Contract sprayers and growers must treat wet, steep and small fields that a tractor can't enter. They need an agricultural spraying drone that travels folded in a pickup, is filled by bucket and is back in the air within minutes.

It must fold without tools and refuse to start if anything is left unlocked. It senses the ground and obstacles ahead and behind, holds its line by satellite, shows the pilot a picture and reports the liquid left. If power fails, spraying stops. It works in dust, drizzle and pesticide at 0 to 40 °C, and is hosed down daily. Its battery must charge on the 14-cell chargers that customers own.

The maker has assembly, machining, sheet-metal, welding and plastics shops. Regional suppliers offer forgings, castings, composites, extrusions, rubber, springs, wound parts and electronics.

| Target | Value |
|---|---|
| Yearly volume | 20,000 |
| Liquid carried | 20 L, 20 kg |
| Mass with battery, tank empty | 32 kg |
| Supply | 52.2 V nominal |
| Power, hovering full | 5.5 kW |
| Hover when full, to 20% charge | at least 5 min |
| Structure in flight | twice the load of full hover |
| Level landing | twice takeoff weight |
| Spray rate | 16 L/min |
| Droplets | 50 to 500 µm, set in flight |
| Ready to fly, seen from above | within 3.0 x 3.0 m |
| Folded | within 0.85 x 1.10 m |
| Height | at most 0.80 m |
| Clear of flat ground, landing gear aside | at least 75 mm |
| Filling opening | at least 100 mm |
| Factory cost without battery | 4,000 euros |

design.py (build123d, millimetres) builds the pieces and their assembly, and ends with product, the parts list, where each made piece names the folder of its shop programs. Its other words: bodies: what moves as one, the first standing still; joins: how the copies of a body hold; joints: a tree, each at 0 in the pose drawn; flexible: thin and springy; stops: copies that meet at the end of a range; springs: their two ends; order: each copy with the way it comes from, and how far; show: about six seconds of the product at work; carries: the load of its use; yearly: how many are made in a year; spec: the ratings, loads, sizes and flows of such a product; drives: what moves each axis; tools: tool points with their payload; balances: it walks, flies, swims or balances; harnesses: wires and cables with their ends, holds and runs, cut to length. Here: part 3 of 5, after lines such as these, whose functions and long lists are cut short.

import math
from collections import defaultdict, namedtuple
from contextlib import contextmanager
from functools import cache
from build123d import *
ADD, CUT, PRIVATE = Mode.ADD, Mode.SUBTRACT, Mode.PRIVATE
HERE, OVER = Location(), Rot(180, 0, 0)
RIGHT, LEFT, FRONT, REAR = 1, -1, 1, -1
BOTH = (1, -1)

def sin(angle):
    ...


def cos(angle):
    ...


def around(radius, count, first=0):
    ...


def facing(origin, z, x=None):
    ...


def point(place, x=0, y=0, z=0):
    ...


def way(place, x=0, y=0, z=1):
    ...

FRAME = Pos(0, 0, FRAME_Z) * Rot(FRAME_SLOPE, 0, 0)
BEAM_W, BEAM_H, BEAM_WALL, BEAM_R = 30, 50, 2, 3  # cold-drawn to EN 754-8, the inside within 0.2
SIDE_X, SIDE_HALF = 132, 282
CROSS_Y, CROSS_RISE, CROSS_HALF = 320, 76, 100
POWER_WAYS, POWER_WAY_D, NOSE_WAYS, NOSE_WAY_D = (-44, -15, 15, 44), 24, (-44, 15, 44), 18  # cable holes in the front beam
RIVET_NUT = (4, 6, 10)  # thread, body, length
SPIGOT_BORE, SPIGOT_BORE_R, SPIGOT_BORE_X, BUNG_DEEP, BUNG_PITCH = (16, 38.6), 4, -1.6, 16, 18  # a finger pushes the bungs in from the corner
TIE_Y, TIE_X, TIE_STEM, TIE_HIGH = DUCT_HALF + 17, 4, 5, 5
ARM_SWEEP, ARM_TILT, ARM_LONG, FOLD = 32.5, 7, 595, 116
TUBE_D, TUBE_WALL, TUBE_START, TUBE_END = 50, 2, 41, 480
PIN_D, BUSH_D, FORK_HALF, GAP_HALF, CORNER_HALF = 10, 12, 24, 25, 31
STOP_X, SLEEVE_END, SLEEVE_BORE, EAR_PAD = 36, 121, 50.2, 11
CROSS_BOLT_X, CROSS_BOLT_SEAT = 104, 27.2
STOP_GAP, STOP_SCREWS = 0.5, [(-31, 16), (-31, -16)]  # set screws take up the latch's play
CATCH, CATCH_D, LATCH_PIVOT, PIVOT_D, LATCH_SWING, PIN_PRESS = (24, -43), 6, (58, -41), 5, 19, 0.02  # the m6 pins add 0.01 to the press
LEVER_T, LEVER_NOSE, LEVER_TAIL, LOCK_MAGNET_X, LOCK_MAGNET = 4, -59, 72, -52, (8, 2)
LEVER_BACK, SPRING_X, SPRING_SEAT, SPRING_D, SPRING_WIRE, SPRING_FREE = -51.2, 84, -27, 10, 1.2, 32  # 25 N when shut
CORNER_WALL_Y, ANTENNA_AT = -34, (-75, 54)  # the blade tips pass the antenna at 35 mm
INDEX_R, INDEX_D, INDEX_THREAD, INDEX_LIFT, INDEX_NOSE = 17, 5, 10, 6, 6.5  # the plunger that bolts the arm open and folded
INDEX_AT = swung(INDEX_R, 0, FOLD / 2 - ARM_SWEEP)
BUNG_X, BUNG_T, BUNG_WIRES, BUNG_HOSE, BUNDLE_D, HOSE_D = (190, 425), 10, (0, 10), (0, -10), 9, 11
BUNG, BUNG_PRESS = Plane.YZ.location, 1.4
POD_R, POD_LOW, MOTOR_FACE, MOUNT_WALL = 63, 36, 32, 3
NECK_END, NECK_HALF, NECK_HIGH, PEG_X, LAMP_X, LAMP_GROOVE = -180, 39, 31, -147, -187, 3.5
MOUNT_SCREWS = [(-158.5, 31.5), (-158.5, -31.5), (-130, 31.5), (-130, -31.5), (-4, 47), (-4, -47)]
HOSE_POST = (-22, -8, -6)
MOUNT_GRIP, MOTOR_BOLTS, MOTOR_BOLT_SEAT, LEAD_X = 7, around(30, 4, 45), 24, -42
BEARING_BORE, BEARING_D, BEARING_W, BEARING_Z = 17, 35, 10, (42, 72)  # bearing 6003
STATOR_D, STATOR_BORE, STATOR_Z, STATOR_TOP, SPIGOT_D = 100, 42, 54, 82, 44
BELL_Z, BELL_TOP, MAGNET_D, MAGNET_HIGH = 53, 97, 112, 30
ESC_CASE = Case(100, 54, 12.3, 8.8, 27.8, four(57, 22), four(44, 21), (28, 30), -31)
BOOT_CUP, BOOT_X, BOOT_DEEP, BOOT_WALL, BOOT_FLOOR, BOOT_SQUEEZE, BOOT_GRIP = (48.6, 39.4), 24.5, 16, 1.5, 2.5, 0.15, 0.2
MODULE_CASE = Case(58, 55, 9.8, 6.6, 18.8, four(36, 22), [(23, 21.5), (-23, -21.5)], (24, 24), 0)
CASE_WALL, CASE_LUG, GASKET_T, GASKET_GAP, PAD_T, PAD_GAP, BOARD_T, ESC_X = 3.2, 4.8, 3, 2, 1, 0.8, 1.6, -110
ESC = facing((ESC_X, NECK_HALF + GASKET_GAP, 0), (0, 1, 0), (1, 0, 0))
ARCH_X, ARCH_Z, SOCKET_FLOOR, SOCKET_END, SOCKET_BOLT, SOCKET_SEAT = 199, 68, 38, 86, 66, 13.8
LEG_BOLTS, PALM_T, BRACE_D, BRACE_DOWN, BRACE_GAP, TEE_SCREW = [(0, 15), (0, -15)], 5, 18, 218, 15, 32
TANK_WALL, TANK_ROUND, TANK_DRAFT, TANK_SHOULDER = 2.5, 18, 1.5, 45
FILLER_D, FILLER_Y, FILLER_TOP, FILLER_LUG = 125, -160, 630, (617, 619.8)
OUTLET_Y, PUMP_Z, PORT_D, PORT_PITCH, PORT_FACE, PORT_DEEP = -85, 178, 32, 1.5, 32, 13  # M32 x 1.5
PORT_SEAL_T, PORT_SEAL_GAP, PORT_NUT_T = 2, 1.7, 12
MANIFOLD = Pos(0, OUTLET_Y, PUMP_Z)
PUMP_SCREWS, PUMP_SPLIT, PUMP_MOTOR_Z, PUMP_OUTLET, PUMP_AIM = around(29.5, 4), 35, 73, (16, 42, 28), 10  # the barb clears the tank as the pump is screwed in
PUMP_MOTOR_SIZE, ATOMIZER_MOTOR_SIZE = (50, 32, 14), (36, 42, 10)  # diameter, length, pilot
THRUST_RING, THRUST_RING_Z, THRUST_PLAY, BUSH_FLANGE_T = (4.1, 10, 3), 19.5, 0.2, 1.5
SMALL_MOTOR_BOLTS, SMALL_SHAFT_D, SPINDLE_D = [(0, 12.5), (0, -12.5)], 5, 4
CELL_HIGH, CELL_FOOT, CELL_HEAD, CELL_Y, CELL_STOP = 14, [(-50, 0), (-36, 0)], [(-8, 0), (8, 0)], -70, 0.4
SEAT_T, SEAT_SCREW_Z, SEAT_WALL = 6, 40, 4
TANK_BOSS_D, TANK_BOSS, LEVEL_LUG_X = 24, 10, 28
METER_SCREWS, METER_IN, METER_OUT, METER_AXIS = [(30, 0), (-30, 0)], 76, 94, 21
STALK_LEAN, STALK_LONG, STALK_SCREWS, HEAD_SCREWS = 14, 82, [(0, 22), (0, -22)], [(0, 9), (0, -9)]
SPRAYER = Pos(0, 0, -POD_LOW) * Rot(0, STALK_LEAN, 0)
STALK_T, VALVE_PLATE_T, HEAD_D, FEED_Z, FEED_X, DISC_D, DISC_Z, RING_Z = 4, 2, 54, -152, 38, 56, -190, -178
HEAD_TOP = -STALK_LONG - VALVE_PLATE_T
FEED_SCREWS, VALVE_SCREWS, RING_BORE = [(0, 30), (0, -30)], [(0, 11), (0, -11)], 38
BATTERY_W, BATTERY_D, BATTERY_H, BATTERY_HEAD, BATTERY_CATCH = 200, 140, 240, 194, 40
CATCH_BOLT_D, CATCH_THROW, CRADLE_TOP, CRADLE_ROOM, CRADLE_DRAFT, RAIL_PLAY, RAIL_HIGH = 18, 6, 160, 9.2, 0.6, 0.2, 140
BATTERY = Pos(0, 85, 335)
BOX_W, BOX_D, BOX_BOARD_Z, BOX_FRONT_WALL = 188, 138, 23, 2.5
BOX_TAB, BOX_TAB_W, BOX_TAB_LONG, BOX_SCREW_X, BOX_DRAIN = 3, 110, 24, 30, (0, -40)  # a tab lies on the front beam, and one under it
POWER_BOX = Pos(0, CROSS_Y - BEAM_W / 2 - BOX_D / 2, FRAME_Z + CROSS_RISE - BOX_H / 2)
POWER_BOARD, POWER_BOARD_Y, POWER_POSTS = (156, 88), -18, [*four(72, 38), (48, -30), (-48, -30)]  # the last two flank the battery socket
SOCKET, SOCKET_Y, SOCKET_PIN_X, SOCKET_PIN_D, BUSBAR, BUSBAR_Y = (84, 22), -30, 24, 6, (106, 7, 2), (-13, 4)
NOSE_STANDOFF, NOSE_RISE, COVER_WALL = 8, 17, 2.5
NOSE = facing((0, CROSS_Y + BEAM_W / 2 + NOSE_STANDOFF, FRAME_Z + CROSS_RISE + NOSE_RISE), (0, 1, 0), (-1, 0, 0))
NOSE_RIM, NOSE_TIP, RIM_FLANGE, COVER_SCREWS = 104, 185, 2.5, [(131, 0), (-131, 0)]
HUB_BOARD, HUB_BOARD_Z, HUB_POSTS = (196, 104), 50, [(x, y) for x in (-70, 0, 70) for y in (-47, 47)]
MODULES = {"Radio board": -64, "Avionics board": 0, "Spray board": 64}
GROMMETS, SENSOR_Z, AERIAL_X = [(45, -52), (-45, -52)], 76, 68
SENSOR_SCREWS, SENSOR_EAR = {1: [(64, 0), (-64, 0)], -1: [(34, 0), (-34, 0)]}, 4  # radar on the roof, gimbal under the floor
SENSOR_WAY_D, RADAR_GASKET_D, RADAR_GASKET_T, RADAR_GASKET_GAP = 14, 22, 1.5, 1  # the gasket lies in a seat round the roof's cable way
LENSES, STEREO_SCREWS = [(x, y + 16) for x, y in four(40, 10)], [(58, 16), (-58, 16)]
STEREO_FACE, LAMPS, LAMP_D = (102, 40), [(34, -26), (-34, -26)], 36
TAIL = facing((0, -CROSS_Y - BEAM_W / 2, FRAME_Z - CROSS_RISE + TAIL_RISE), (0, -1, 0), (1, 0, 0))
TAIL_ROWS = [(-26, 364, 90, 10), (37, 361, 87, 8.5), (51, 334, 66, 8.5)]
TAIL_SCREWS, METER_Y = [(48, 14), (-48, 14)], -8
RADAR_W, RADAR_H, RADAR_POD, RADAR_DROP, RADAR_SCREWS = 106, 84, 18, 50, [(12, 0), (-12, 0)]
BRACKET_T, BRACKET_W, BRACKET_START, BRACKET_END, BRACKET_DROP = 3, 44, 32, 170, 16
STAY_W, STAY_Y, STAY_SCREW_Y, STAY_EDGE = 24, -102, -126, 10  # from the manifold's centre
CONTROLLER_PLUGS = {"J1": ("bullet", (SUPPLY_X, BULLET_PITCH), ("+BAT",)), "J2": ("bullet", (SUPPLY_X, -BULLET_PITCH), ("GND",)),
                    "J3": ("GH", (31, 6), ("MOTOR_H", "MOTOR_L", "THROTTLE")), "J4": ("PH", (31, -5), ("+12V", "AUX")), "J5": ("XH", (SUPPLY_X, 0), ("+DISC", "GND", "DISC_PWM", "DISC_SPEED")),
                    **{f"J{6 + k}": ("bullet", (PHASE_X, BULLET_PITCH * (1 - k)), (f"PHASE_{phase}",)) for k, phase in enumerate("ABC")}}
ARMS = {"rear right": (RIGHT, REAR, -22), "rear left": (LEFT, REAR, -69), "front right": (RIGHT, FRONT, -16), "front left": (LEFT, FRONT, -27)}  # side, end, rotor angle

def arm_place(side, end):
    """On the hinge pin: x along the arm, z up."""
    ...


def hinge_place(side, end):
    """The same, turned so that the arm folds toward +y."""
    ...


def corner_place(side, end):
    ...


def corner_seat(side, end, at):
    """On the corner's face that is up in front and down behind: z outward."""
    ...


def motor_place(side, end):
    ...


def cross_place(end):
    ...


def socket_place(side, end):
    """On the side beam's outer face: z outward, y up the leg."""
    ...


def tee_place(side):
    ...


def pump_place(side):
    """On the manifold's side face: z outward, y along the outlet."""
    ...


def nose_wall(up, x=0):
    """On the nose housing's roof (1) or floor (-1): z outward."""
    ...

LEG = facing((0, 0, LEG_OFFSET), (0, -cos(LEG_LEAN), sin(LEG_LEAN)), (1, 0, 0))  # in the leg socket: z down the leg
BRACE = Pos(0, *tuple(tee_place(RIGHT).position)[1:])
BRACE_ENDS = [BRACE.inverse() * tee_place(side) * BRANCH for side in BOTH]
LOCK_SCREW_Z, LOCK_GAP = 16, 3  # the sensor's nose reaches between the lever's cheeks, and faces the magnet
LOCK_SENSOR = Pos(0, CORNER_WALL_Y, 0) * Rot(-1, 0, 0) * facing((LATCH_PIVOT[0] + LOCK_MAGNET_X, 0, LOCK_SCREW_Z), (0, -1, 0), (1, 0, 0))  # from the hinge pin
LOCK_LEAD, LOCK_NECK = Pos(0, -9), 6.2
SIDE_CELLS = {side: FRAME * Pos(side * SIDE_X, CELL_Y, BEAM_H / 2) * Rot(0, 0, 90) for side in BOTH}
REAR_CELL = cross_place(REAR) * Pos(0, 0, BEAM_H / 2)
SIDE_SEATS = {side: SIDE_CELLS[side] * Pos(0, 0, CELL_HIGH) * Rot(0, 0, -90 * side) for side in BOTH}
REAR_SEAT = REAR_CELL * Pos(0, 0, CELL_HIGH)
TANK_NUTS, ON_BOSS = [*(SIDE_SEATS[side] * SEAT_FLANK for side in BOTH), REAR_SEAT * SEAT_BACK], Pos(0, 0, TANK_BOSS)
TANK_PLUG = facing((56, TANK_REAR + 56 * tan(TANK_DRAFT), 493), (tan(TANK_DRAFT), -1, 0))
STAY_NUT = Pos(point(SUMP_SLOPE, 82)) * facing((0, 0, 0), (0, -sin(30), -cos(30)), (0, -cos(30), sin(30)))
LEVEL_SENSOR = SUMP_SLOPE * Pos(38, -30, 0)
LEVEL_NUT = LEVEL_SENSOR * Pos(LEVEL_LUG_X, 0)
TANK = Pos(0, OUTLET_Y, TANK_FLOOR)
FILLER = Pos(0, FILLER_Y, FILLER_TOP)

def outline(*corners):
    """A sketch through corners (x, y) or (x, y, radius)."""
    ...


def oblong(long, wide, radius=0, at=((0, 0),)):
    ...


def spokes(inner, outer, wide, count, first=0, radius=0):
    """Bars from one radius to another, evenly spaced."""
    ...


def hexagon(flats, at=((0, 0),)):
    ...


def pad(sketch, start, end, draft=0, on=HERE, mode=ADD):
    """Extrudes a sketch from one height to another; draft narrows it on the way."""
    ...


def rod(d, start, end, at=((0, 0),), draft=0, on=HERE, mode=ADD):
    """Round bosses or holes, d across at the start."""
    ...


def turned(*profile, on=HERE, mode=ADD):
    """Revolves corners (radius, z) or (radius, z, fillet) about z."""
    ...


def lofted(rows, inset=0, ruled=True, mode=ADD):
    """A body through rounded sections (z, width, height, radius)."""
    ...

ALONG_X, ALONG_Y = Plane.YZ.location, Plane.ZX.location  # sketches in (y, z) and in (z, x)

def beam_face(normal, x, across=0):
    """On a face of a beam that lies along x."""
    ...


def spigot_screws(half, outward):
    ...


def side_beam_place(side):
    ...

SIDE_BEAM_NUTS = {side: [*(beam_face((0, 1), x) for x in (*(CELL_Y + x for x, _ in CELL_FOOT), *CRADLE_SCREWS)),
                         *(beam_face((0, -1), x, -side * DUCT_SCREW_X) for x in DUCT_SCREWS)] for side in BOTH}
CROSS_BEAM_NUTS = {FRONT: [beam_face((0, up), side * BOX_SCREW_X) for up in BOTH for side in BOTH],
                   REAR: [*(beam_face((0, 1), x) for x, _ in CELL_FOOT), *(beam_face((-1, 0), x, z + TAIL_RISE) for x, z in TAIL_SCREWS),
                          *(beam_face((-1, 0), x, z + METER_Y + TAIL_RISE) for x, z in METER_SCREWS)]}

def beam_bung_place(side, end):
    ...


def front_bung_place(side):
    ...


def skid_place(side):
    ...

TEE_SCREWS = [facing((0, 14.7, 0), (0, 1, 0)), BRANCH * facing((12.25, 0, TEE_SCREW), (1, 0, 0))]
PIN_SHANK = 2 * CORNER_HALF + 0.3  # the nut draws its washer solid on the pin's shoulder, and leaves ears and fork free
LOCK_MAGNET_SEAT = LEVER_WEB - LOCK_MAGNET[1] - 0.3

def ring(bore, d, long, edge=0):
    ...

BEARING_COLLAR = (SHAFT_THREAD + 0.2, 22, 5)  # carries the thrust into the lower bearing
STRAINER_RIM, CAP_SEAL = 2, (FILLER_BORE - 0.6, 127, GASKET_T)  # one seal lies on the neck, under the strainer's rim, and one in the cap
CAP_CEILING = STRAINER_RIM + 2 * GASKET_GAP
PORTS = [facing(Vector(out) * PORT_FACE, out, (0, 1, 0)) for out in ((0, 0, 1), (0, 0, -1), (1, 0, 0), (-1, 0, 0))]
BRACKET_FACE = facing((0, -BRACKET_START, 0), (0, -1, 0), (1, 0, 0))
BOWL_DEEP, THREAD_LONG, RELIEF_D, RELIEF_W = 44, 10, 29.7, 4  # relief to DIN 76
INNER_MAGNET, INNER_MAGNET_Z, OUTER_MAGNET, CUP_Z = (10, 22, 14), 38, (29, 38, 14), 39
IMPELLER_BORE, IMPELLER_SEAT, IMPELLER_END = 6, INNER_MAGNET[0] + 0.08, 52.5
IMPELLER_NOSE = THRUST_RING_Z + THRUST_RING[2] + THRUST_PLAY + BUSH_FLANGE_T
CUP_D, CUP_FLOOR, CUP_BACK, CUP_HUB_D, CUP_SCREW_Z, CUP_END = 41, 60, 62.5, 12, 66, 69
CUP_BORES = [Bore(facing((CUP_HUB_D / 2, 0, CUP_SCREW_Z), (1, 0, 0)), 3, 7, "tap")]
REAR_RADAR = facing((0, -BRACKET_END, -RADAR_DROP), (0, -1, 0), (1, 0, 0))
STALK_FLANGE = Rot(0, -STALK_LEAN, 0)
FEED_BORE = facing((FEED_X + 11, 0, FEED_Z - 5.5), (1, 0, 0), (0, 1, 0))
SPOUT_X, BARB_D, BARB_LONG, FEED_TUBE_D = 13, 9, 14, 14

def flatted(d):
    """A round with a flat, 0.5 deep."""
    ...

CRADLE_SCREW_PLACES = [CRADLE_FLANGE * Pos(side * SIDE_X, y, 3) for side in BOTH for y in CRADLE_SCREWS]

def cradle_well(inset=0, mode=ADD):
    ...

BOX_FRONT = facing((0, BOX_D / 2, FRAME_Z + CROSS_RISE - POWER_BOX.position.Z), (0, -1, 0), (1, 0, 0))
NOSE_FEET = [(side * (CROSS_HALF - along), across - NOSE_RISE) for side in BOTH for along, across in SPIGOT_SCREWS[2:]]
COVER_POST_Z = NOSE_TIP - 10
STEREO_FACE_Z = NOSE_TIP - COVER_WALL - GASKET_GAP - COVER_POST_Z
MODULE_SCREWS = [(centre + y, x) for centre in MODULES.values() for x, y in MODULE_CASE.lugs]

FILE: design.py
TAIL_BACK = TAIL_ROWS[-1][0]


def tail_room(inset, mode=ADD):
    front, (z1, *middle), (z2, w, h, r) = TAIL_ROWS
    lofted([front, (z1 - 0.4 * inset, *middle), (z2 - inset, w + 1.2 * inset, h + inset, r)], inset, mode=mode)


def tail_wells(mode):
    rod(8.8, 3, TAIL_BACK + 1, TAIL_SCREWS, -0.55, mode=mode)


def notch(wide, deep):
    """Open toward the rim of the tail cover; in (across, z)."""
    edge = TAIL_ROWS[0][0] - 1
    return outline((-wide / 2, edge), (wide / 2, edge), (wide / 2 - 2, deep, 4), (2 - wide / 2, deep, 4))


def make_tail_cover():
    with BuildPart() as part:
        lofted(TAIL_ROWS)
        tail_room(COVER_WALL, CUT)
        rod(12.4, 0, TAIL_BACK - 1, TAIL_SCREWS, -0.55)
        tail_wells(CUT)
        rod(4.6, 0, 3, TAIL_SCREWS, mode=CUT)
        for side in BOTH:  # ways for the corners, the latches and the hoses
            pad(notch(72, 38), side * 160, side * 190, on=Pos(0, 5.5) * ALONG_X, mode=CUT)
            pad(notch(32, 48), side * 160, side * 190, on=Pos(0, 8) * ALONG_X, mode=CUT)
            pad(notch(26, METER_AXIS + 11), 30, 50, on=Pos(side * METER_IN, 0) * Plane.XZ.location, mode=CUT)
        pad(notch(76, -2), -50, -30, on=Plane.XZ.location, mode=CUT)  # for the tank's seat
    return part.part


# ---------------------------------------------------------------- bought parts

def cap_screw(d, long):
    """ISO 4762"""
    head, key = {3: (5.5, 2.5), 4: (7, 3), 5: (8.5, 4), 6: (10, 5)}[d]
    with BuildPart() as part:
        turned((0, -long), (0.4 * d, -long), (d / 2, 0.1 * d - long), (d / 2, 0), (head / 2, 0), (head / 2, 0.9 * d), (head / 2 - 0.1 * d, d), (0, d))
        pad(hexagon(key), d, 0.45 * d, mode=CUT)
    return part.part


def button_screw(d, long):
    """ISO 7380"""
    head, key = {3: (5.7, 2), 4: (7.6, 2.5), 5: (9.5, 3), 8: (14, 5)}[d]
    with BuildPart() as part:
        turned((0, -long), (0.4 * d, -long), (d / 2, 0.1 * d - long), (d / 2, 0), (head / 2, 0), (head / 2, 0.1 * d), (0.4 * head, 0.35 * d), (0.23 * head, 0.55 * d), (0, 0.55 * d))
        pad(hexagon(key), 0.55 * d, 0.2 * d, mode=CUT)
    return part.part


def tapping_screw(d, long):
    with BuildPart() as part:
        turned((0, -long), (0.1 * d, -long), (d / 2, 0.8 * d - long), (d / 2, 0), (0.95 * d, 0), (0.95 * d, 0.48 * d), (0.62 * d, 0.83 * d), (0, 0.83 * d))
        pad(oblong(d, 0.2 * d) + oblong(0.2 * d, d), 0.83 * d, 0.4 * d, mode=CUT)
    return part.part


def lock_nut(d):
    """ISO 10511"""
    flats, body, high = {4: (7, 3.2, 5), 5: (8, 4.7, 6.2), 6: (10, 5.2, 7), 8: (13, 6.8, 9.2), 10: (16, 8.4, 11.4)}[d]
    with BuildPart() as part:
        pad(hexagon(flats), 0, body)
        rod(0.94 * flats, body, high, draft=18)
        rod(d, 0, high, mode=CUT)
    return part.part


def set_screw(d, long):
    """ISO 4026"""
    with BuildPart() as part:
        turned((0, -long), (0.4 * d, -long), (d / 2, 0.1 * d - long), (d / 2, 0), (0, 0))
        pad(hexagon(d / 2), 0, -d / 2, mode=CUT)
    return part.part


def dowel(d, long, edge=0):
    with BuildPart() as part:
        rod(d, 0, long)
        chamfer(part.edges().filter_by(GeomType.CIRCLE), edge or 0.1 * d)
    return part.part


def make_hinge_bush():
    with BuildPart() as part:
        turned((PIN_D / 2 + 0.02, -6), (BUSH_D / 2, -6), (BUSH_D / 2, 0), (9, 0), (9, 0.95), (PIN_D / 2 + 0.02, 0.95))
    return part.part


INDEX_BODY, INDEX_COLLAR = 10, 1


def make_index_plunger():
    with BuildPart() as part:
        pad(hexagon(12), 0, 4)
        rod(INDEX_THREAD, -INDEX_NOSE, INDEX_BODY)
        rod(INDEX_D + 0.06, -INDEX_NOSE, INDEX_BODY, mode=CUT)
        rod(7.4, 0, INDEX_COLLAR + 1 + INDEX_LIFT, mode=CUT)
    return part.part


def make_index_pin():
    """Pulled by its knob. It has no rest position, so it can't be left out."""
    tip = 0.3 - INDEX_NOSE - INDEX_LIFT
    with BuildPart() as part:
        turned((0, tip), (INDEX_D / 2 - 0.5, tip), (INDEX_D / 2, tip + 0.8), (INDEX_D / 2, INDEX_BODY), (5.5, INDEX_BODY), (5.5, 15, 1), (9, 17, 1), (9, 21, 2), (0, 21))
        rod(7, INDEX_COLLAR, INDEX_COLLAR + 1)
    return part.part


def make_stator():
    with BuildPart() as part:
        rod(66, STATOR_Z, STATOR_TOP)
        pad(spokes(32, 49, 3, 36), STATOR_Z, STATOR_TOP)
        pad(spokes(48.2, STATOR_D / 2 - 0.1, 6.6, 36), STATOR_Z, STATOR_TOP)
        pad(spokes(34, 47.5, 5.4, 36), STATOR_Z - 4, STATOR_TOP + 4)
        rod(STATOR_BORE + 0.04, STATOR_Z, STATOR_TOP, mode=CUT)
        rod(7, STATOR_Z, STATOR_TOP, around(27, 12), mode=CUT)
    return part.part


def make_magnet_ring():
    with BuildPart() as part:
        turned((53.5, BELL_Z), (MAGNET_D / 2, BELL_Z), (MAGNET_D / 2, BELL_Z + MAGNET_HIGH), (53.5, BELL_Z + MAGNET_HIGH))
        pad(spokes(STATOR_D / 2 + 0.5, 53.7, 6.4, 42), STATOR_Z, STATOR_TOP)
    return part.part


def small_motor(d, long, pilot):
    """A sealed brushless motor: its face on z = 0, its body above."""
    with BuildPart() as part:
        turned((0, -2), (pilot / 2, -2), (pilot / 2, 0), (d / 2, 0), (d / 2, long - 8), (d / 2 + 0.6, long - 8), (d / 2 + 0.6, long, 2), (0, long))
        rod(SMALL_SHAFT_D + 0.06, -2, 20, mode=CUT)
        rod(3, 0, 7, SMALL_MOTOR_BOLTS, mode=CUT)
    return part.part


def unit_socket(mouth):
    """M8 socket, IEC 61076-2-104"""
    rod(11, 0, -9, on=mouth)
    rod(8, 0, -7, on=mouth, mode=CUT)


PUMP_SOCKET = Rot(0, 0, 22) * facing((PUMP_MOTOR_SIZE[0] / 2 + 6, 0, PUMP_MOTOR_SIZE[1] - 8), (1, 0, 0), (0, 1, 0))
LEVEL_SOCKET, RADAR_SOCKET = facing((0, -18, 6), (0, -1, 0)), facing((-RADAR_W / 2 - RADAR_POD - 3, 22, 16), (-1, 0, 0))


def make_pump_motor():
    with BuildPart() as part:
        add(small_motor(*PUMP_MOTOR_SIZE))
        unit_socket(PUMP_SOCKET)
    return part.part


def make_pump_shaft():
    with BuildPart() as part:
        rod(SMALL_SHAFT_D, -3, 19.9)
        pad(flatted(SMALL_SHAFT_D), CUP_FLOOR - PUMP_MOTOR_Z, -3)
    return part.part


def make_thrust_ring():
    bore, d, long = THRUST_RING
    with BuildPart() as part:
        pad(flatted(d), 0, long)
        rod(bore, 0, long, mode=CUT)
    return part.part


def make_pump_bush():
    with BuildPart() as part:
        rod(THRUST_RING[1], -BUSH_FLANGE_T, 0)
        rod(IMPELLER_BORE + 0.04, 0, IMPELLER_END - IMPELLER_NOSE + 0.2)
        rod(SPINDLE_D + 0.06, -BUSH_FLANGE_T, IMPELLER_END, mode=CUT)
    return part.part


def make_inner_magnet():
    bore, d, long = INNER_MAGNET
    with BuildPart() as part:
        rod(d, 0, long)
        pad(flatted(bore), 0, long, mode=CUT)
    return part.part


ATOMIZER_SHAFT_END = DISC_Z + 3 - FEED_Z


def make_atomizer_shaft():
    with BuildPart() as part:
        rod(SMALL_SHAFT_D, -22, 19.9)
        pad(flatted(SMALL_SHAFT_D), ATOMIZER_SHAFT_END, -22)
        rod(9.6, -4, -5)  # slinger
        rod(3, ATOMIZER_SHAFT_END, ATOMIZER_SHAFT_END + 7, mode=CUT)
    return part.part


VALVE_HIGH, VALVE_COIL = 30, facing((0, 0, 15), (0, 1, 0), (1, 0, 0))


def make_valve():
    """The plunger crosses the passage and shuts it without power."""
    with BuildPart() as part:
        pad(oblong(18, 29, 4), 0, 23)
        rod(17, 23, VALVE_HIGH)
        rod(BARB_D + 0.2, 0, -BARB_LONG - 2)
        rod(20, 14, 36, on=VALVE_COIL)
        rod(6, VALVE_HIGH, -BARB_LONG - 2, mode=CUT)
        rod(8.1, -4, 22, on=VALVE_COIL, mode=CUT)
        rod(3, 0, 6.5, VALVE_SCREWS, mode=CUT)
    return part.part


def make_flow_meter():
    """Two measuring channels, each from an inlet below to an outlet at the end."""
    with BuildPart() as part:
        pad(oblong(2 * METER_OUT - 12, 26, 5), 5, 33)
        rod(14, 0, 5, METER_SCREWS)
        for side in BOTH:
            inlet, outlet = facing((side * METER_IN, 0, METER_AXIS), (0, -1, 0)), facing((0, 0, METER_AXIS), (side, 0, 0))
            rod(17, 12, 22, on=inlet)
            rod(17, METER_OUT - 8, METER_OUT, on=outlet)
            rod(8, -3, 22, on=inlet, mode=CUT)
            rod(7.6, METER_IN - 2, METER_OUT, on=outlet, mode=CUT)
        rod(4.6, 0, 5, METER_SCREWS, mode=CUT)
        rod(10, 5, 33, METER_SCREWS, mode=CUT)
    return part.part


def make_load_cell():
    """Its foot runs on under the head, which lands on it at 130% of the rating."""
    with BuildPart() as part:
        pad(outline((-57, 0), (14, 0), (14, CELL_HIGH), (-14, CELL_HIGH), (-14, 12), (-57, 12)), -9, 9, on=Plane.XZ.location)
        pad(outline((-29, 2), (15, 2), (15, 2 + CELL_STOP), (-29, 2 + CELL_STOP)), -9, 9, on=Plane.XZ.location, mode=CUT)
        pad(oblong(12, 6, 2.9, [(-21.5, 7.2)]), -9, 9, on=Plane.XZ.location, mode=CUT)
        rod(4.5, 0, 12, CELL_FOOT, mode=CUT)
        rod(4, 3, CELL_HIGH, CELL_HEAD, mode=CUT)
    return part.part


def stopper(d, high, stem, deep, wall=0):
    """A push-in fitting: its head on z = 0, its stem below, with a bead behind the wall that it passes."""
    with BuildPart() as part:
        turned((0, -deep), (stem / 2, -deep), (stem / 2, 0), (d / 2, 0), (d / 2, high, 2), (0, high))
        if wall:
            turned((0, -deep), (stem / 2, -deep), (stem / 2 + 0.6, -wall - 0.3), (0, -wall - 0.3))
    return part.part


def make_level_sensor():
    """Senses the liquid through the tank's wall."""
    with BuildPart() as part:
        turned((0, 0), (13, 0), (13, TANK_BOSS + SEAT_WALL, 2), (0, TANK_BOSS + SEAT_WALL))
        pad(spokes(0, LEVEL_LUG_X + 8, 16, 1, radius=6), TANK_BOSS, TANK_BOSS + SEAT_WALL)
        rod(5.5, TANK_BOSS, TANK_BOSS + SEAT_WALL, [(LEVEL_LUG_X, 0)], mode=CUT)
        unit_socket(LEVEL_SOCKET)
    return part.part


def socket_blades(start, play, mode):
    pad(oblong(1.5 + play, 14 + play, at=[(x, 0) for x in (-32, -24, -16, -4, 4, 16, 24, 32)]), 0, 14 + play, on=start, mode=mode)


SOCKET_HIGH = BATTERY.position.Z + BATTERY_HEAD - POWER_BOX.position.Z - BOX_BOARD_Z - BOARD_T - 0.4


def make_battery_socket():
    with BuildPart() as part:
        pad(oblong(*SOCKET, 3), 0, SOCKET_HIGH)
        socket_blades(Pos(0, 0, SOCKET_HIGH), 0, ADD)
    return part.part


BATTERY_CATCHES = {side: facing((side * BATTERY_W / 2, 0, BATTERY_CATCH), (side, 0, 0), (0, 0, 1)) for side in BOTH}


def make_battery_catch():
    """Sprung right through the cradle's wall, and drawn back from the battery's handle. Its underside is a lead-in."""
    with BuildPart() as part:
        rod(CATCH_BOLT_D, -8, CATCH_THROW)
        split(bisect_by=Plane((-CATCH_BOLT_D / 2, 0, 0), z_dir=(-sin(30), 0, cos(30))), keep=Keep.BOTTOM)
        pad(oblong(22, 22), -8, -10)
    return part.part


def make_battery():
    socket = POWER_BOX.position.Y + POWER_BOARD_Y + SOCKET_Y - BATTERY.position.Y
    with BuildPart() as part:
        pad(oblong(BATTERY_W, BATTERY_D, 14), 0, BATTERY_H)
        pad(oblong(120, 70, 10, [(0, socket - 17)]), BATTERY_HEAD, BATTERY_H)
        chamfer(part.edges().group_by(Axis.Z)[-1], 4)
        pad(oblong(6, 5, at=[(side * BATTERY_W / 2, y) for side in BOTH for y in range(-48, 49, 12)]), 65, BATTERY_H - 25, mode=CUT)  # cooling grooves
        handle = outline((-65, -1), (-55, 28, 8), (55, 28, 8), (65, -1), (52, -1), (46, 19, 4), (-46, 19, 4), (-52, -1))
        pad(handle, -11, 11, on=Pos(0, 0, BATTERY_H) * Plane.XZ.location)
        with BuildPart():  # guide rails, tapered like the cradle
            pad(oblong(BATTERY_W + 6, 4, at=[(0, 42), (0, -42)]) + oblong(6, BATTERY_D + 6, at=[(70, 0), (-70, 0)]), 4, RAIL_HIGH)
            cradle_well(COVER_WALL + RAIL_PLAY, Mode.INTERSECT)
        for place in BATTERY_CATCHES.values():
            rod(CATCH_BOLT_D + 0.1, 0, -8, on=place, mode=CUT)
            pad(oblong(22.1, 22.1), -8, -10 - CATCH_THROW, on=place, mode=CUT)
        socket_blades(Pos(0, socket, BATTERY_HEAD), 0.04, CUT)
    return part.part


def sensor_ears(up):
    pad(oblong(2 * SENSOR_SCREWS[up][0][0] + 12, 18, 6), 0, SENSOR_EAR)
    rod(4.5, 0, SENSOR_EAR, SENSOR_SCREWS[up], mode=CUT)


def make_front_radar():
    with BuildPart() as part:
        lofted([(0, 64, 46, 10), (14, 64, 46, 10), (26, 92, 66, 18), (112, 90, 62, 18)])
        fillet(part.edges().group_by(Axis.Z)[-1], 9)
        pad(oblong(2, 6, at=[(x, -33) for x in range(-24, 25, 8)]), 34, 98)
        sensor_ears(1)
    return part.part


def make_rear_radar():
    with BuildPart() as part:
        pad(oblong(RADAR_W, RADAR_H, 10), 24, 52)
        fillet(part.edges().group_by(Axis.Z)[-1], 6)
        pad(oblong(RADAR_W - 6, RADAR_H - 8, 8), 8, 24)
        pad(oblong(2 * RADAR_POD, RADAR_H - 16, 5, [(-RADAR_W / 2, 3)]), 8, 23)  # plug housing
        pad(oblong(BRACKET_W, 28, 3), 0, 8)
        pad(oblong(2, 60, at=[(side * x, 0) for side in BOTH for x in (28, 34, 40, 46)]), 0, 8)
        rod(4, 0, 10, RADAR_SCREWS, mode=CUT)
        unit_socket(RADAR_SOCKET)
    return part.part


def make_stereo_camera():
    with BuildPart() as part:
        pad(oblong(*STEREO_FACE, 6, [(0, 16)]), -14, STEREO_FACE_Z)
        pad(oblong(124, 10, 4, [(0, 16)]), -2, 0)
        rod(14, 5, 11, LENSES)
        rod(9, 11, 10.4, LENSES, mode=CUT)
        rod(3.2, -2, 0, STEREO_SCREWS, mode=CUT)
    return part.part


def make_head_lamp():
    """It stands outside the cover, with its fins in the rotor wash; its socket lies in the end of the stud."""
    with BuildPart() as part:
        turned((0, -13), (4, -13), (4, 0), (10, 0), (10, 16), (LAMP_D / 2, 16), (LAMP_D / 2, 19), (12, 19), (12, 22, 2), (0, 22))
        pad(spokes(9, LAMP_D / 2 - 0.2, 1.4, 16), 3, 16)
    return part.part


CAMERA_DROP = 36


def make_gimbal_base():
    with BuildPart() as part:
        pad(oblong(60, 36, 8), 0, 11)
        for side in BOTH:
            pad(outline((-13, 10), (13, 10), (13, CAMERA_DROP + 13, 12), (-13, CAMERA_DROP + 13, 12)), side * 18.2, side * 28, on=ALONG_X)
        rod(8.06, -24, 24, [(0, CAMERA_DROP)], on=ALONG_X, mode=CUT)
        sensor_ears(-1)
    return part.part


def make_pilot_camera():
    with BuildPart() as part:
        turned((0, -18), (18, -18, 5), (18, 18, 5), (0, 18), on=ALONG_X)
        rod(8, -23.9, 23.9, on=ALONG_X)
        rod(18, 10, 22, on=ALONG_Y)
        rod(13, 22, 21, on=ALONG_Y, mode=CUT)
    return part.part

def make_arm_lamp():
    """Its lead lies in the groove while the ring slides along the tube."""
    with BuildPart() as part:
        add(ring(TUBE_D + 0.1, 62, 12, 1))
        pad(oblong(7, 2 * LAMP_GROOVE, 1.5, [(0, -TUBE_D / 2)]), 0, 12, mode=CUT)
    return part.part


def make_satellite_antenna():
    with BuildPart() as part:
        turned((0, -9), (6, -9), (6, 0), (15, 0), (15, 14), (18, 18), (16.5, 82, 6), (0, 82))
    return part.part


def make_radio_aerial():
    with BuildPart() as part:
        turned((0, -13), (4, -13), (4, 0), (8, 0), (8, 14), (6, 20), (5, 78, 3), (0, 78))
    return part.part


def make_lock_sensor():
    with BuildPart() as part:
        pad(oblong(8, LOCK_SCREW_Z + 8, 1.5, [(0, -LOCK_SCREW_Z / 2)]), 0, 5)
        rod(7, 5, CORNER_WALL_Y - LEVER_BACK - LOCK_GAP, [(0, -LOCK_SCREW_Z)])
        rod(5.7, 0, -LOCK_NECK, on=LOCK_LEAD)
        rod(3.2, 0, 5, mode=CUT)
    return part.part


def make_tie_mount():
    """The bundle lies along x on its bridge; the split stem's barbs spring out behind a 2 mm wall."""
    stem, barb = TIE_STEM / 2 - 0.1, -BEAM_WALL - 0.15
    with BuildPart() as part:
        pad(oblong(12, 8, 1), 0, TIE_HIGH)
        pad(oblong(5.5, 8), 1.5, TIE_HIGH - 1.5, mode=CUT)
        turned((0, 0), (stem, 0), (stem, barb), (stem + 0.5, barb), (stem - 0.6, -6), (0, -6))
        pad(oblong(2.4, 8), -6, 0, mode=CUT)
    return part.part


def grommet(hole, bore, wall, lip=1.5):
    r = hole / 2
    with BuildPart() as part:
        turned((bore / 2, -lip), (r + lip, -lip), (r + lip, 0), (r + 0.15, 0), (r + 0.15, wall), (r + lip, wall), (r + lip, wall + lip), (bore / 2, wall + lip))
    return part.part


def make_rivet_nut():
    thread, d, long = RIVET_NUT
    with BuildPart() as part:
        rod(d, 0, -long)
        rod(thread, 0, -long, mode=CUT)
    return part.part


def heat_set_insert(d):
    with BuildPart() as part:
        turned((d / 2, 0), (d / 2 + 0.5, 0), (d / 2 + 0.5, -8), (d / 2, -8))
    return part.part


def make_pump_o_ring():
    with BuildPart() as part:
        Torus(24, 1)
    return part.part


# ---------------------------------------------------------------- where each copy sits, in the order of assembly

PLACES, BODIES, JOINS, JOINTS, STOPS, SPRINGS, DRIVES = defaultdict(list), defaultdict(list, frame=[]), [], [], [], [], []
ORDER, BENCHES = [], []
UP, DOWN = Vector(0, 0, 1), Vector(0, 0, -1)


def lay(piece, place, body="frame", **joins):
    """One copy; each keyword is a kind of join and names the copy or copies that it joins."""
    PLACES[piece].append(place)
    name = f"{piece}-{len(PLACES[piece])}"
    BODIES[body].append(name)
    JOINS.extend([name, other, kind] for kind, others in joins.items() for other in ([others] if isinstance(others, str) else others))
    return name


def step(names, come=None, travel=40, **more):
    steps = BENCHES[-1] if BENCHES else ORDER
    steps.append({"put": list(names), **({"from": come, "travel": travel} if come else {}), **more})


def put(piece, place, come=None, travel=40, body="frame", **joins):
    name = lay(piece, place, body, **joins)
    step([name], come, travel)
    return name


def drive_in(piece, places, body="frame", travel=30, **joins):
    """Screws, nuts and the like come along their own axis; those that point one way share a step."""
    ways = defaultdict(list)
    for place in places:
        ways[tuple(round(v, 5) for v in way(place))].append(lay(piece, place, body, **joins))
    for come, names in ways.items():
        step(names, come, travel)
    return [name for names in ways.values() for name in names]


def spots(place, points, z=0, turn=HERE):
    return [place * Pos(x, y, z) * turn for x, y in points]


@contextmanager
def aside(group, come=None, travel=60, **more):
    BENCHES.append([])
    yield
    ORDER.append({"group": group, "steps": BENCHES.pop()})
    step([f"@{group}"], come, travel, **more)


def joint(name, on, place, kind="hinge", **more):
    JOINTS.append({"name": name, "type": kind, "on": on, "moves": name, "at": place.position, "axis": way(place), **more})


def drive(name, by, rated, peak, speed):
    DRIVES.append({"joint": name, "by": by, "rated": rated, "peak": peak, "speed": speed})


# For transport each rotor is turned across its arm, and both blades are laid along the arm.
STOWED = {f"{name} {part}": value for name, (side, end, angle) in ARMS.items() for part, value in (("rotor", -90 - angle - (5 - end) * side * end), ("blade 1", -93), ("blade 2", 93))}
HAND, CORNERS, CATCHES = {RIGHT: "Right", LEFT: "Left"}, {}, {}


def build_side(side):
    tube = put(f"{HAND[side]} beam", side_beam_place(side))
    drive_in("Rivet nut", [side_beam_place(side) * place for place in SIDE_BEAM_NUTS[side]], crimp=tube)
    drive_in("Tie mount", [tie_place(side, end) for end in BOTH], snap=tube)
    for end in (REAR, FRONT):
        hinge = hinge_place(side, end)
        CORNERS[side, end] = put(f"{HAND[side]} corner", corner_place(side, end), way(FRAME, 0, end, 0), 50, glue=tube)
        CATCHES[side, end] = put("Catch pin", hinge * Pos(*CATCH, -10), way(hinge), 25, press=CORNERS[side, end])
        sensor = hinge * lock_sensor(side)
        put("Lock sensor", sensor, way(sensor))
        drive_in("Screw M3x10", [sensor * Pos(0, 0, 5)])
    drive_in("Button screw M5x8", [side_beam_place(side) * place for place in spigot_screws(SIDE_HALF, -side)])


def tie_place(side, end):
    return FRAME * facing((side * (SIDE_X + TIE_X), end * TIE_Y, -BEAM_H / 2), DOWN, (0, 1, 0))


def lock_sensor(side):
    """From the hinge pin; on the left it is the mirror image of the right."""
    at, out = LOCK_SENSOR.position, way(LOCK_SENSOR)
    return facing((at.X, at.Y, side * at.Z), (out.X, out.Y, side * out.Z), (side, 0, 0))


def build_frame():
    with aside("right side"):
        build_side(RIGHT)
    step([lay("Front beam", cross_place(FRONT)), lay("Rear beam", cross_place(REAR))], (-1, 0, 0), 50)
    with aside("left side", (-1, 0, 0), 50):
        build_side(LEFT)
    screws = [cross_place(end) * place for end in BOTH for place in spigot_screws(CROSS_HALF, end)
              if end == REAR or abs(place.position.X) > NOSE_FEET[0][0] + 1]  # the other four also hold the nose
    drive_in("Button screw M5x8", screws)
    for end, tube in ((FRONT, "Front beam-1"), (REAR, "Rear beam-1")):
        JOINS.extend([CORNERS[side, end], tube, "glue"] for side in BOTH)
        drive_in("Rivet nut", [cross_place(end) * place for place in CROSS_BEAM_NUTS[end]], crimp=tube)


def build_skid(side):
    tube = put(f"{HAND[side]} skid", skid_place(side))
    tee = tee_place(side)
    put("Leg tee", tee, -way(tee), BRACE_DOWN)
    drive_in("Tapping screw 4.2x13", [tee * TEE_SCREWS[0]])
    for end in BOTH:
        leg = socket_place(side, end) * LEG
        put("Leg socket", socket_place(side, end), -way(leg), 55)
        bolt = leg * facing((SOCKET_SEAT, 0, SOCKET_BOLT), (1, 0, 0))
        drive_in("Button screw M5x35", [bolt], travel=40)
        drive_in("Lock nut M5", [bolt * Pos(0, 0, -2 * SOCKET_SEAT) * OVER])
    return tube


def build_landing_gear():
    with aside("landing gear", DOWN, 90):
        with aside("right skid"):
            build_skid(RIGHT)
        put("Leg brace", BRACE, way(BRACE_ENDS[0]))
        with aside("left skid", -way(BRACE_ENDS[1]), 40):
            build_skid(LEFT)
        drive_in("Tapping screw 4.2x13", [tee_place(side) * TEE_SCREWS[1] for side in BOTH])
    sockets = [socket_place(side, end) for side in BOTH for end in BOTH]
    drive_in("Screw M6x45", [place for socket in sockets for place in spots(socket, LEG_BOLTS, PALM_T)], travel=50)
    for piece, deep in (("Crush sleeve", BEAM_WALL), ("Washer M6", BEAM_W), ("Lock nut M6", BEAM_W + 1.6)):
        drive_in(piece, [place for socket in sockets for place in spots(socket, LEG_BOLTS, -deep, OVER)], travel=45)


POWER_BOARD_AT = POWER_BOX * Pos(0, POWER_BOARD_Y, BOX_BOARD_Z)
DUCTS = {side: FRAME * Pos(side * SIDE_X, 0, -BEAM_H / 2) * Rot(0, 0, -90 * side) for side in BOTH}
METER = TAIL * Pos(0, METER_Y, 0)


def build_power():
    box = put("Power box", POWER_BOX, (0, -1, 0), 30)
    drive_in("Button screw M4x12", [cross_place(FRONT) * place * Pos(0, 0, BOX_TAB) for place in CROSS_BEAM_NUTS[FRONT]])
    drive_in("Drain valve", [POWER_BOX * Pos(*BOX_DRAIN) * OVER], press=box)
    drive_in("Box grommet", spots(POWER_BOX * BOX_FRONT, [(x, 0) for x in POWER_WAYS], -BEAM_WALL), press=box)
    drive_in("Beam grommet", [cross_place(FRONT) * beam_face((1, 0), x) * Pos(0, 0, -BEAM_WALL) for x in NOSE_WAYS], press="Front beam-1")
    put("Battery cradle", BATTERY, UP, 200)
    drive_in("Button screw M4x12", [BATTERY * place for place in CRADLE_SCREW_PLACES])
    with aside("power board", UP):
        board, top = put("Power board", POWER_BOARD_AT), POWER_BOARD_AT * Pos(0, 0, BOARD_T)
        drive_in("Busbar", spots(top, [(0, y) for y in BUSBAR_Y]), solder=board)
        put("Battery socket", top * Pos(0, SOCKET_Y), UP, solder=board)
    drive_in("Tapping screw 2.9x9.5", spots(POWER_BOARD_AT, POWER_POSTS, BOARD_T))
    for cell in (*SIDE_CELLS.values(), REAR_CELL):
        put("Load cell", cell, way(cell))
        drive_in("Screw M4x20", spots(cell, CELL_FOOT, 12))
    for seat in SIDE_SEATS.values():
        put("Side seat", seat, way(seat))
        drive_in("Button screw M4x12", spots(seat * Rot(0, 0, 90), CELL_HEAD, SEAT_T - 2.8))
    put("Rear seat", REAR_SEAT, UP)
    drive_in("Button screw M4x12", spots(REAR_SEAT, CELL_HEAD, 4))
    put("Flow meter", METER, way(METER))
    drive_in("Button screw M4x12", spots(METER, METER_SCREWS, 5), travel=50)


def build_motor(motor, angle, arm, rotor):
    up, spun = way(motor), motor * Rot(0, 0, angle)
    base = put("Motor base", motor, body=arm)
    inner = []
    for z, come in zip(BEARING_Z, (-up, up)):
        inner.append(lay("Bearing inner ring", motor * Pos(0, 0, z), rotor))
        step([lay("Bearing outer ring", motor * Pos(0, 0, z), arm, press=base), inner[-1]], come)
        if len(inner) == 1:
            put("Bearing spacer", motor * Pos(0, 0, z + BEARING_W), up, body=rotor)
    stator = put("Stator", motor, up, body=arm, glue=base)
    with aside(f"{rotor} bell", up, 70):
        bell = put("Motor bell", spun, body=rotor)
        magnets = put("Magnet ring", motor, -up, body=rotor, glue=bell)
        put("Motor shaft", motor, up, 80, rotor, press=bell)
    drive_in("Bearing collar", [motor * Pos(0, 0, BEARING_Z[0]) * OVER], rotor)
    drive_in("Lock nut M10", [motor * Pos(0, 0, BEARING_Z[0] - BEARING_COLLAR[2]) * OVER], rotor)
    joint(rotor, arm, motor * Pos(0, 0, BEARING_Z[1]))
    drive(rotor, [stator, magnets], 8, 18, 2250 * 6)  # the blades lift 128 N at 1,790 rpm and 7 N m, and 202 N at the cap of 2,250 rpm and 11.1 N m


def push_bung(piece, place, back, side, end, *moves):
    """Into a spigot, through the open side of its corner."""
    corner = corner_place(side, end)
    path = [back * (BUNG_DEEP + BUNG_T + 2), *(point(corner, x, y, side * z) - corner.position for x, y, z in moves)]
    step([lay(piece, place, press=CORNERS[side, end])], path=path)


def build_arm(name):
    side, end, _ = ARMS[name]
    arm, latch, index = (f"{name} {body}" for body in ("arm", "latch", "index"))
    root, hinge = arm_place(side, end), hinge_place(side, end)
    up, out, lever_side = way(root), way(root, 1, 0, 0), way(hinge, 0, -1, 0)
    with aside(arm, way(corner_place(side, end), 1, 0, 0), 70):
        sleeve = put("Root sleeve", hinge, body=arm)
        drive_in("Hinge bush", [hinge * turn * Pos(0, 0, FORK_HALF) for turn in (HERE, OVER)], arm, press=sleeve)
        stops = drive_in("Set screw M6x8", spots(hinge * ALONG_X, STOP_SCREWS, STOP_X - STOP_GAP + 8), arm, 15)
        tube = put("Arm tube", root, out, 90, arm, glue=sleeve)
        bolt = root * (OVER if end == FRONT else HERE) * Pos(CROSS_BOLT_X, 0, CROSS_BOLT_SEAT)  # head down where the arm folds over a rotor
        drive_in("Screw M5x65", [bolt], arm, 70)
        drive_in("Lock nut M5", [bolt * Pos(0, 0, -2 * CROSS_BOLT_SEAT) * OVER], arm)
    drive_in("Hinge pin", [root * Pos(0, 0, CORNER_HALF)], travel=85)
    drive_in("Washer M8", [root * Pos(0, 0, CORNER_HALF - PIN_SHANK) * OVER])
    drive_in("Lock nut M8", [root * Pos(0, 0, CORNER_HALF - PIN_SHANK - 1.6) * OVER])
    seat = corner_seat(side, end, INDEX_AT)
    plunger = [lay("Index pin", seat, index), lay("Index plunger", seat)]
    step(plunger, way(seat), 20)
    spring = put("Latch spring", hinge * facing((SPRING_X, SPRING_SEAT, 0), (0, -1, 0)), lever_side, body=arm)
    with aside(latch, lever_side, 40):
        lever = put("Latch lever", hinge * Pos(*LATCH_PIVOT), body=latch)
        put("Lock magnet", hinge * Pos(*LATCH_PIVOT) * Pos(LOCK_MAGNET_X, LOCK_MAGNET_SEAT) * ALONG_Y, -lever_side, 25, latch, glue=lever)
    put("Latch pin", hinge * Pos(*LATCH_PIVOT, -10), up, 25, arm, press=sleeve)
    joint(arm, "frame", hinge, range=[0, FOLD], after={**STOWED, index: INDEX_LIFT, latch: LATCH_SWING}, holds_by=[lever, CATCHES[side, end]])
    joint(latch, arm, hinge * Pos(*LATCH_PIVOT), range=[0, LATCH_SWING])
    joint(index, "frame", seat, "slide", range=[0, INDEX_LIFT], holds_by=plunger)
    SPRINGS.append({"copy": spring, "from": [arm, point(hinge, SPRING_X, SPRING_SEAT)], "to": [latch, point(hinge, SPRING_X, LEVER_BACK)]})
    STOPS.extend({"joint": arm, "at": angle, "between": [copy, CORNERS[side, end]]} for angle, copy in ((0, stops[0]), (FOLD, sleeve)))
    STOPS.extend({"joint": latch, "at": angle, "between": [lever, sleeve]} for angle in (0, LATCH_SWING))
    STOPS.extend({"joint": index, "at": lift, "between": plunger} for lift in (0, INDEX_LIFT))
    close_arm(name, tube)


def close_arm(name, tube):
    """Wires and hose have been drawn through the empty beam and tube; bungs, motor and pod follow them."""
    side, end, angle = ARMS[name]
    arm, root, motor = f"{name} arm", arm_place(side, end), motor_place(side, end)
    up, out, case = way(root), way(root, 1, 0, 0), motor * ESC
    if end == FRONT:
        put("Arm lamp", motor * Pos(LAMP_X - 6, 0, 0) * ALONG_X, out, 90, arm, glue=tube)
    else:
        for corner in (FRONT, REAR):
            push_bung("Beam bung", beam_bung_place(side, corner), way(FRAME, 0, corner, 0), side, corner, (90, 0, 0))
    for x in BUNG_X:
        put("Arm bung", root * BUNG * Pos(0, 0, x), out, TUBE_END + BUNG_T - x, arm, press=tube)
    with aside(f"{name} motor", up, 50):
        build_motor(motor, angle, arm, f"{name} rotor")
        with aside(f"{name} mount", -up, 40):
            put("Upper mount", motor, body=arm, glue=tube)
            drive_in("Lock nut M4", spots(motor, MOUNT_SCREWS, MOUNT_GRIP), arm, 40)
        drive_in("Compression limiter", spots(motor, MOTOR_BOLTS, MOTOR_FACE, OVER), arm)
        drive_in("Washer M6", spots(motor, MOTOR_BOLTS, MOTOR_BOLT_SEAT, OVER), arm)
        drive_in("Screw M6x20", spots(motor, MOTOR_BOLTS, MOTOR_BOLT_SEAT - 1.6, OVER), arm)
    with aside(f"{name} pod", -up, 40):
        pod = put("Lower mount", motor, body=arm)
        drive_in("Tie mount", [motor * Pos(*HOSE_POST)] * (end == REAR), arm, snap=pod)
    drive_in("Screw M4x20", spots(motor, MOUNT_SCREWS, -MOUNT_GRIP, OVER), arm, 55)
    if end == REAR:
        build_atomizer(HAND[side].lower(), motor * SPRAYER, arm)
    with aside(f"{name} boot", way(case), 20):
        boot, (x, y) = put("Controller boot", case, body=arm), CONTROLLER_PLUGS["J5"][1]
        drive_in("Blind plug", [case * Pos(x, -y, -BOOT_DEEP) * OVER] * (end == FRONT), arm, press=boot)
    build_case(f"{name} controller", case, ESC_CASE, "Controller", "Controller board", arm)
    drive_in("Tapping screw 2.9x16", spots(case, ESC_CASE.lugs, CASE_LUG), arm)


def case_board_place(place, case):
    return place * Pos(0, 0, case.board) * OVER


def build_case(group, place, case, kind, board, body="frame"):
    inside, seat = -way(place), case_board_place(place, case)
    with aside(group, way(place), 30):
        shell = put(f"{kind} case", place, body=body)
        put(f"{kind} pad", place * Pos(case.pad_x, 0, case.board - 0.1), inside, body=body)
        put(board, seat, inside, body=body)
        drive_in("Screw M3x6", spots(seat, [(x, -y) for x, y in case.posts], BOARD_T), body)
        if case is MODULE_CASE:
            put("Module gasket", place * Pos(0, 0, -GASKET_T), inside, glue=shell)


def build_atomizer(hand, place, arm):
    disc, valve, up = f"{hand} atomizer", f"{hand} valve", way(place)
    flange, seat, motor = place * STALK_FLANGE, place * Pos(FEED_X, 0, -STALK_LONG), place * Pos(0, 0, FEED_Z)
    put("Stalk", place, -way(flange), body=arm)
    drive_in("Tapping screw 4.2x16", spots(flange, STALK_SCREWS, -STALK_T, OVER), arm, 20)
    with aside(valve, -up, 30):
        by = [lay("Valve", seat, arm), lay("Valve plunger", seat * VALVE_COIL * Pos(0, 0, -4), valve)]
        step(by)
        put("Valve plate", place * Pos(0, 0, HEAD_TOP), -up, body=arm)
        drive_in("Screw M3x6", spots(seat, VALVE_SCREWS, -VALVE_PLATE_T, OVER), arm)
    joint(valve, arm, seat * VALVE_COIL, "slide", range=[0, 7])
    drive(valve, by, 8, 15, 300)  # the coil only opens it, and its own spring shuts it
    put("Atomizer housing", place, -up, body=arm)
    drive_in("Tapping screw 2.9x13", spots(place, HEAD_SCREWS, HEAD_TOP - COVER_WALL, OVER), arm, 85)
    tube = put("Feed tube", place * Pos(FEED_X, 0, FEED_Z), -up, body=arm, press=by[0])
    with aside(disc, -up, 60):
        cap = put("Feed cap", place, body=arm, press=tube)
        put("Feed plug", place * FEED_BORE, way(place * FEED_BORE), 12, arm, press=cap)
        by = [lay("Atomizer motor", motor, arm), lay("Atomizer shaft", motor, disc)]
        step(by, up)
        drive_in("Screw M3x8", spots(motor, SMALL_MOTOR_BOLTS, -3, OVER), arm)
    drive_in("Tapping screw 2.9x13", spots(motor, FEED_SCREWS, -3, OVER), arm)
    with aside(f"{hand} disc", -up, 30):
        lower = put("Spray disc", place, body=disc)
        put("Disc ring", place * Pos(0, 0, RING_Z), up, body=disc, weld=lower)
    drive_in("Screw M3x8", [place * Pos(0, 0, DISC_Z) * OVER], disc)
    joint(disc, arm, motor)
    drive(disc, by, 0.1, 0.25, 14000 * 6)


HUB_BOARD_AT = NOSE * Pos(0, 0, HUB_BOARD_Z)
COVER = NOSE * Pos(0, 0, GASKET_GAP)
COVER_POSTS = COVER * Pos(0, 0, COVER_POST_Z)
ANTENNAS = {side: corner_seat(side, FRONT, ANTENNA_AT) for side in BOTH}


def build_nose():
    ahead, roof, floor = way(NOSE), NOSE * nose_wall(1), NOSE * nose_wall(-1)
    with aside("nose", ahead):
        housing = put("Nose housing", NOSE)
        drive_in("Insert M4", spots(NOSE, COVER_SCREWS, NOSE_RIM), press=housing)
        drive_in("Grommet", spots(NOSE, GROMMETS), press=housing)
        put("Radar gasket", roof * Pos(0, 0, -RADAR_GASKET_GAP), way(roof), glue=housing)
        put("Front radar", roof, way(roof))
        camera = floor * Pos(0, 0, CAMERA_DROP)
        by = [lay("Gimbal base", floor), lay("Pilot camera", camera, "camera")]
        step(by, way(floor))
        for wall, screws in zip((roof, floor), SENSOR_SCREWS.values()):
            drive_in("Button screw M4x14", spots(wall, screws, SENSOR_EAR))
            drive_in("Washer M4", spots(wall, screws, -COVER_WALL, OVER))
            drive_in("Lock nut M4", spots(wall, screws, -COVER_WALL - 0.8, OVER))
        aerials = [NOSE * nose_wall(-1, side * AERIAL_X) for side in BOTH]
        drive_in("Radio aerial", aerials)
        drive_in("Lock nut M8", [place * Pos(0, 0, -COVER_WALL) * OVER for place in aerials])
    joint("camera", "frame", facing(camera.position, (1, 0, 0)), range=[-90, 30])
    drive("camera", by, 0.03, 0.08, 90)
    drive_in("Nose limiter", spots(NOSE, NOSE_FEET, -NOSE_STANDOFF))
    drive_in("Washer M5", spots(NOSE, NOSE_FEET, COVER_WALL))
    drive_in("Button screw M5x20", spots(NOSE, NOSE_FEET, COVER_WALL + 1))
    drive_in("Satellite antenna", ANTENNAS.values())
    with aside("electronics", ahead, 90):
        put("Distribution board", HUB_BOARD_AT)
        for board, x in MODULES.items():
            build_case(board.lower(), HUB_BOARD_AT * Pos(x, 0, -GASKET_GAP) * Rot(0, 0, 90) * OVER, MODULE_CASE, "Module", board)
        drive_in("Screw M3x8", spots(HUB_BOARD_AT, MODULE_SCREWS, BOARD_T))
    drive_in("Tapping screw 2.9x9.5", spots(HUB_BOARD_AT, HUB_POSTS, BOARD_T))
    for side in BOTH:
        push_bung("Front bung", front_bung_place(side), Vector(side, 0, 0), side, FRONT, (65, 0, 0), (0, 50, 0))


def build_pump(side):
    place, name = pump_place(side), f"{HAND[side].lower()} pump"
    out, motor = way(place), place * Pos(0, 0, PUMP_MOTOR_Z)
    with aside(name, out, 20):
        put("Pump casing", place)
        put("Port nut", place * Pos(0, 0, PORT_SEAL_GAP), -out)
        put("Port seal", place * SQUEEZED, -out)
        put("Pump O-ring", place * Pos(0, 0, PUMP_SPLIT - 0.78), out)
        put("Pump spindle", place * Pos(0, 0, 15.5), out)
        put("Thrust ring", place * Pos(0, 0, THRUST_RING_Z), out, 45)
        with aside(f"{name} impeller", out, 45):
            impeller = put("Impeller", place, body=name)
            put("Pump bush", place * Pos(0, 0, IMPELLER_NOSE), -out, body=name, press=impeller)
            put("Inner magnet", place * Pos(0, 0, INNER_MAGNET_Z), out, body=name, press=impeller)
        put("Pump can", place, out)
        with aside(f"{name} drive", out, 30):
            by = [lay("Pump motor", motor * Rot(0, 0, 90 - 90 * side)), lay("Pump shaft", motor, name)]
            step(by)
            put("Pump housing", place, -out)
            drive_in("Screw M3x8", spots(motor, SMALL_MOTOR_BOLTS, -3, OVER), travel=45)
            cup = put("Magnet cup", place, -out, body=name)
            drive_in("Set screw M3x4", [place * CUP_BORES[0].place], name)
            put("Outer magnet", place * Pos(0, 0, CUP_Z), -out, body=name, glue=cup)
        drive_in("Tapping screw 3.5x16", spots(place, PUMP_SCREWS, PUMP_SPLIT + 6))
    joint(name, "frame", motor)
    drive(name, by, 0.12, 0.3, 9000 * 6)


SQUEEZED = Pos(0, 0, (PORT_SEAL_GAP - PORT_SEAL_T) / 2)


def build_tank():
    with aside("tank", UP, 260):
        tank = put("Tank", TANK)
        for number, place in enumerate((*TANK_NUTS, STAY_NUT, LEVEL_NUT), 1):
            with aside(f"boss {number}", way(place), 30):
                put("Tank boss", place, -way(place), weld=tank, overmould=put("Tank insert", place * ON_BOSS))
        drive_in("Tank plug", [TANK_PLUG], press=tank)
        drive_in("Level sensor", [LEVEL_SENSOR])
        drive_in("Button screw M5x12", [LEVEL_NUT * ON_BOSS * Pos(0, 0, SEAT_WALL)])
        inside = TANK * Pos(0, 0, TANK_WALL + 0.2)
        with aside("outlet", path=[[0, 0, 80], [0, FILLER_Y - OUTLET_Y, 0], [0, 0, 380]]):
            put("Tank connector", MANIFOLD * PORTS[0])
            put("Port seal", inside * SQUEEZED, DOWN)
        put("Port nut", TANK * Pos(0, 0, -PORT_NUT_T), DOWN)
    drive_in("Button screw M5x12", [place * ON_BOSS * Pos(0, 0, SEAT_WALL) for place in TANK_NUTS], travel=15)
    put("Port seal", MANIFOLD * PORTS[0] * SQUEEZED, DOWN)
    put("Manifold", MANIFOLD, DOWN)
    for side in BOTH:
        build_pump(side)
    bowl = MANIFOLD * PORTS[1]
    with aside("filter", DOWN, 70):
        put("Filter bowl", bowl)
        put("Port seal", bowl * SQUEEZED, UP)
        put("Filter screen", bowl * Pos(0, 0, BOWL_DEEP - 3) * OVER, UP, 60)
    put("Radar stay", MANIFOLD, DOWN)
    drive_in("Washer M5", [STAY_NUT * ON_BOSS * Pos(0, 0, BRACKET_T)], travel=15)
    drive_in("Button screw M5x12", [STAY_NUT * ON_BOSS * Pos(0, 0, BRACKET_T + 1)], travel=15)
    put("Radar bracket", MANIFOLD, (0, -1, 0))
    drive_in("Tapping screw 4.2x13", spots(MANIFOLD * BRACKET_FACE, RADAR_SCREWS, BRACKET_T))
    drive_in("Button screw M4x12", [MANIFOLD * Pos(0, STAY_SCREW_Y, -BRACKET_DROP - BRACKET_T) * OVER])
    drive_in("Lock nut M4", [MANIFOLD * Pos(0, STAY_SCREW_Y, BRACKET_T - BRACKET_DROP)])
    put("Rear radar", MANIFOLD * REAR_RADAR, (0, -1, 0))
    drive_in("Button screw M4x10", spots(MANIFOLD * REAR_RADAR, RADAR_SCREWS, -BRACKET_T, OVER))
    seal = FILLER * Pos(0, 0, (GASKET_GAP - GASKET_T) / 2)
    with aside("strainer", UP, 70):
        put("Strainer", FILLER * Pos(0, 0, GASKET_GAP))
        put("Cap seal", seal, DOWN, 70)
    with aside("cap", UP, 30, turn={"at": FILLER.position, "axis": UP, "angle": 60}):
        cap = put("Tank cap", FILLER)
        put("Cap seal", seal * Pos(0, 0, GASKET_GAP + STRAINER_RIM), DOWN)
        put("Cap vent", FILLER * Pos(0, 0, CAP_CEILING + COVER_WALL), UP, press=cap)
